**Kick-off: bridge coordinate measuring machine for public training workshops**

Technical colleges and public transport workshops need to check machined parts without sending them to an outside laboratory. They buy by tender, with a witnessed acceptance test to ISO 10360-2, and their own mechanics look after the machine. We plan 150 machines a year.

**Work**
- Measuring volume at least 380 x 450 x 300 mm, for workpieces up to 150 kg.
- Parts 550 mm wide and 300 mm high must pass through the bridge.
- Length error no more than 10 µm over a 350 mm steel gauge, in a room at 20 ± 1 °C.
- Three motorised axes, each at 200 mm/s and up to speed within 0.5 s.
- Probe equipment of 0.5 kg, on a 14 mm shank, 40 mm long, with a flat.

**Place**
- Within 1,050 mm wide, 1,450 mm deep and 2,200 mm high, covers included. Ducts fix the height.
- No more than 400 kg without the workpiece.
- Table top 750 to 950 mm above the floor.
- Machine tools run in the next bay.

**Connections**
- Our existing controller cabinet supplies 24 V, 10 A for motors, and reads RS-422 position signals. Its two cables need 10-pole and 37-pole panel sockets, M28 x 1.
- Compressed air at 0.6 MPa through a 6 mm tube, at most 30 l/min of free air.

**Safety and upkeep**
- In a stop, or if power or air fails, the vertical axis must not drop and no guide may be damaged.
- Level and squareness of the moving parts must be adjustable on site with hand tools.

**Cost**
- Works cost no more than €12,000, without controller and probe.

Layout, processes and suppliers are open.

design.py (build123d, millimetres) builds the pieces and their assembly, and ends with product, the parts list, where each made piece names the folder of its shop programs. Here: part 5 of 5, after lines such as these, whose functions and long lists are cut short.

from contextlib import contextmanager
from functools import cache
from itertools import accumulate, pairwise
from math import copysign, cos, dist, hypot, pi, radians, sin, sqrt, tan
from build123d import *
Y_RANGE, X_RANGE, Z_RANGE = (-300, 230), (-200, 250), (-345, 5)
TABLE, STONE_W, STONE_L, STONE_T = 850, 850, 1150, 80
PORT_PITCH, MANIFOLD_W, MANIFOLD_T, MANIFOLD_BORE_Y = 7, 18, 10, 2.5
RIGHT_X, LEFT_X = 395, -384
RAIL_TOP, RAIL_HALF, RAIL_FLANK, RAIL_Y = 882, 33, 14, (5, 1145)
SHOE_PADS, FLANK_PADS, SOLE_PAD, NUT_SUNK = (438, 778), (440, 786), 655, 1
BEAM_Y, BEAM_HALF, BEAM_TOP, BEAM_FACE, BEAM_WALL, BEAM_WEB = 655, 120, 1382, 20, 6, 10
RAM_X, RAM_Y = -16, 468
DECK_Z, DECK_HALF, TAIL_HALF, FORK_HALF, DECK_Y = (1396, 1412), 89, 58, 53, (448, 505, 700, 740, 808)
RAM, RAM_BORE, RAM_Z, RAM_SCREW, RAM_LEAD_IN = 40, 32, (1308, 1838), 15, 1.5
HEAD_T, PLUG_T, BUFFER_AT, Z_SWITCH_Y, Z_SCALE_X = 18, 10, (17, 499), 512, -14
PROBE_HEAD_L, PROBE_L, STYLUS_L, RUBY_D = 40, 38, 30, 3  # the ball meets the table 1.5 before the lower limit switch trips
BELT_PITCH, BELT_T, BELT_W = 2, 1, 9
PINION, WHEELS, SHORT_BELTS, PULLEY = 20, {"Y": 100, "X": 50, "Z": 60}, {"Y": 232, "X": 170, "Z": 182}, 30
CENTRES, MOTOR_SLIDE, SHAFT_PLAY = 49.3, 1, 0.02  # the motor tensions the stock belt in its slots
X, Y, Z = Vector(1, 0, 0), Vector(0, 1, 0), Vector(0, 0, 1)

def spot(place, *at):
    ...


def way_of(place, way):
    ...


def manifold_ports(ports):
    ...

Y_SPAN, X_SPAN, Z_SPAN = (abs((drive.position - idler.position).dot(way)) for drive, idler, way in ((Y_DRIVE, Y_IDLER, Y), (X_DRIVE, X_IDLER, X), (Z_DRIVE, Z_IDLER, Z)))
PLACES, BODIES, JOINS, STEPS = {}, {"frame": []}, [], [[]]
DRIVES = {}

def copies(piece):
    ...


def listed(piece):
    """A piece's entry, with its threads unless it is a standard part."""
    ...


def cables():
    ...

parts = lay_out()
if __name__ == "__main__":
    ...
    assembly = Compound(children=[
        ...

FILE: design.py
        *copies("Shell boss"),  # Shell boss
        *copies("Cover screw"),  # Cover screw
        *copies("Button screw M4x16"),  # Button screw M4x16
        *copies("Right inner shell"),  # Right inner shell
        *copies("Inner gasket"),  # Inner gasket
        *copies("Left outer shell"),  # Left outer shell
        *copies("Left inner shell"),  # Left inner shell
        *copies("Flag"),  # Flag
        *copies("Screw M3x25"),  # Screw M3x25
        *copies("Cheek"),  # Cheek
        *copies("Dome"),  # Dome
        *copies("Cover floor"),  # Cover floor
        *copies("Blind grommet"),  # Blind grommet
        *copies("Grommet"),  # Grommet
        *copies("Nose tube"),  # Nose tube
        *copies("Nose plug"),  # Nose plug
        *copies("Left side arm"),  # Left side arm
        *copies("Nose cap"),  # Nose cap
        *copies("Screw M4x45"),  # Screw M4x45
        *copies("Nose button"),  # Nose button
        *copies("Right side arm"),  # Right side arm
        *copies("Collar"),  # Collar
        *copies("Screw sleeve"),  # Screw sleeve
        *copies("Screw M4x12"),  # Screw M4x12
        *copies("Ram cover back"),  # Ram cover back
        *copies("Left ram cover"),  # Left ram cover
        *copies("Tower gasket"),  # Tower gasket
        *copies("Right ram cover"),  # Right ram cover
        *copies("Inner rim"),  # Inner rim
        *copies("Outer panel"),  # Outer panel
        *copies("Loop guide"),  # Loop guide
        *copies("Front cap"),  # Front cap
        *copies("Lock washer M6"),  # Lock washer M6
        *copies("Button screw M6x12"),  # Button screw M6x12
        *copies("Rear cap"),  # Rear cap
        *copies("Sphere base"),  # Sphere base
        *copies("Sphere post"),  # Sphere post
        *copies("Reference sphere"),  # Reference sphere
    ])

    TIP = [RAM_X, RAM_Y, RAM_Z[0] - PLUG_T - PROBE_HEAD_L - PROBE_L - STYLUS_L]
    AXES = {"Y": ("frame", "bridge", [RIGHT_X, SOLE_PAD, RAIL_TOP], Y, Y_RANGE), "X": ("bridge", "carriage", [RAM_X, BEAM_Y, BEAM_TOP], X, X_RANGE), "Z": ("carriage", "ram", [RAM_X, RAM_Y, DECK_Z[0]], Z, Z_RANGE)}
    MOTOR_TORQUE, MOTOR_PEAK = 0.09, 0.25  # N m
    THRUST = {axis: 0.95 * teeth / PINION * 2000 * pi / (PULLEY * BELT_PITCH) for axis, teeth in WHEELS.items()}  # N on the axis for each N m of the motor

    def hinge(name, body, place, x=0):
        return {"name": name, "type": "hinge", "on": body, "moves": name, "at": list(spot(place, x, 0, 0)), "axis": [round(v) for v in way_of(place, Z)]}

    def air_through(place, ports):
        """Along a manifold, from its first port to its last."""
        first, *_, last = (list(spot(place, x, MANIFOLD_BORE_Y, z)) for x, _, z in manifold_ports(ports))
        return {"of": "air", "bar": 5, "in": first, "out": last, "bore": 4}

    product = {
        "name": "Bridge coordinate measuring machine",
        "yearly": 150,
        "pieces": {piece: listed(piece) for piece in PLACES},
        "bodies": BODIES,
        "joins": JOINS,
        "joints": [{"name": axis, "type": "slide", "on": base, "moves": body, "at": at, "axis": list(way), "range": list(travel)} for axis, (base, body, at, way, travel) in AXES.items()]
        + [joint for axis, d in DRIVES.items() for joint in (hinge(f"{axis} shaft", d["on"], d["place"]), hinge(f"{axis} rotor", d["on"], d["place"], CENTRES), hinge(f"{axis} idler", d["on"], d["idler_place"]))],
        "stops": [{"joint": axis, "at": AXES[axis][4][k], "between": [striker[k], buffers[k]]} for axis, striker, buffers in (("Y", parts["flags"], parts["y_buffers"]), ("X", [parts["deck"]] * 2, parts["x_buffers"]), ("Z", [parts["head"]] * 2, parts["z_buffers"])) for k in (0, 1)],
        "couples": [couple for axis, d in DRIVES.items() for couple in (
            {"follows": f"{axis} shaft", "drive": axis, "ratio": -360 / (PULLEY * BELT_PITCH), "between": [d["pulley"], d["clamp"]], "belt": d["belt"]},
            {"follows": f"{axis} idler", "drive": f"{axis} shaft", "between": [d["idler"], d["pulley"]], "belt": d["belt"]},
            {"follows": f"{axis} rotor", "drive": f"{axis} shaft", "between": [d["pinion"], d["wheel"]], "belt": d["short"]})],
        # The cylinder bears the ram's weight. The ram's brake is the rod lock, which air releases; the motor has none
        "drives": [{"joint": axis, "by": d["motor"], "rated": round(MOTOR_TORQUE * THRUST[axis]), "peak": round(MOTOR_PEAK * THRUST[axis]), "speed": 200, "brake": axis == "Z"} for axis, d in DRIVES.items()],
        "tools": [{"on": parts["stylus"], "at": TIP, "payload_kg": 0.5}],
        # Supply, all from the controller in its own cabinet, through two differently keyed sockets under the service box. Power socket: the outputs of
        # three servo amplifiers on 24 V 10 A, which the drive contactor switches, and 24 V 1 A for relay, lock valve and limit switches (fused on the
        # interface board), which stays on as long as the controller does. Signal socket: 5 V 0.5 A for the readers, with sense lines and a return of its own.
        # Armatures: amplifiers 1 to 3, by "Y motor", "X motor" and "Z motor", each a screened pair of 0.5 mm2 (5 A peak), flat, 7 x 3, in the loops.
        # Readers: counters 1 to 3, as RS-422 pairs A, B and REF in "trunk readers" (26 cores, screened, flat, 15 x 3).
        # X and Z tachometers: amplifiers 2 and 3; probe: trigger input; X and Z limits: inputs 2 and 3; lock valve: brake contact; all by
        # "trunk signal" (14 cores, screened, flat, 15 x 3). Y tachometer and Y limits: amplifier 1 and input 1, by their own leads.
        # Air: the bearings take 0.5 MPa straight from the service unit, and the balance cylinder about 0.2 MPa through its regulator. No solenoid
        # lies in these lines, so both keep their air in a stop and in a power cut. If the supply fails, the inlet's non-return valve and the
        # filter bowls keep the films for the 0.1 s that the axes need to stand.
        # Start: the hand valve is opened, the two pressure switches close and draw the board's relay, and its contact closes the amplifiers' enable
        # loop, in which the stop button on the hand box lies too. Only once the Z motor holds does the controller's brake contact pass the
        # switches' 24 V on to the valve on the ram manifold, which frees the rod lock.
        # Stop: the loop opens, the contactor takes the motors off their amplifiers and brakes them through resistors, and the valve vents the rod lock.
        # The board's two lamps are for service, with the lid off. No mains enters the machine, so it has no earth stud, and there is no fan.
        "cables": cables(),
        "order": STEPS[0],
        "show": [
            {"move": {"X": 149, "Y": 115}, "seconds": 1},
            {"move": {"Z": -152.5}, "seconds": 1.2},
            {"move": {"Z": -90}, "seconds": 0.4},
            {"move": {"X": -180, "Y": -280}, "seconds": 1.6},
            {"move": {"Z": TABLE + RUBY_D / 2 - TIP[2]}, "seconds": 1.3},
            {"move": {"X": 200, "Z": -250}, "seconds": 1.2},
            {"move": {"X": 0, "Y": 0, "Z": 0}, "seconds": 1.4},
        ],
        "carries": [{"on": ["Granite-1"], "newtons": 1500}],
        # The air runs on through the tubes under "cables" to each pad; only the manifolds' bores are listed as flows
        "spec": {"grams": 338000, "size": [None, None, 1939], "volts": 24, "flows": [air_through(place, 7) for place in PLACES["Manifold"]] + [air_through(PLACES["Ram manifold"][0], 10)]},
    }
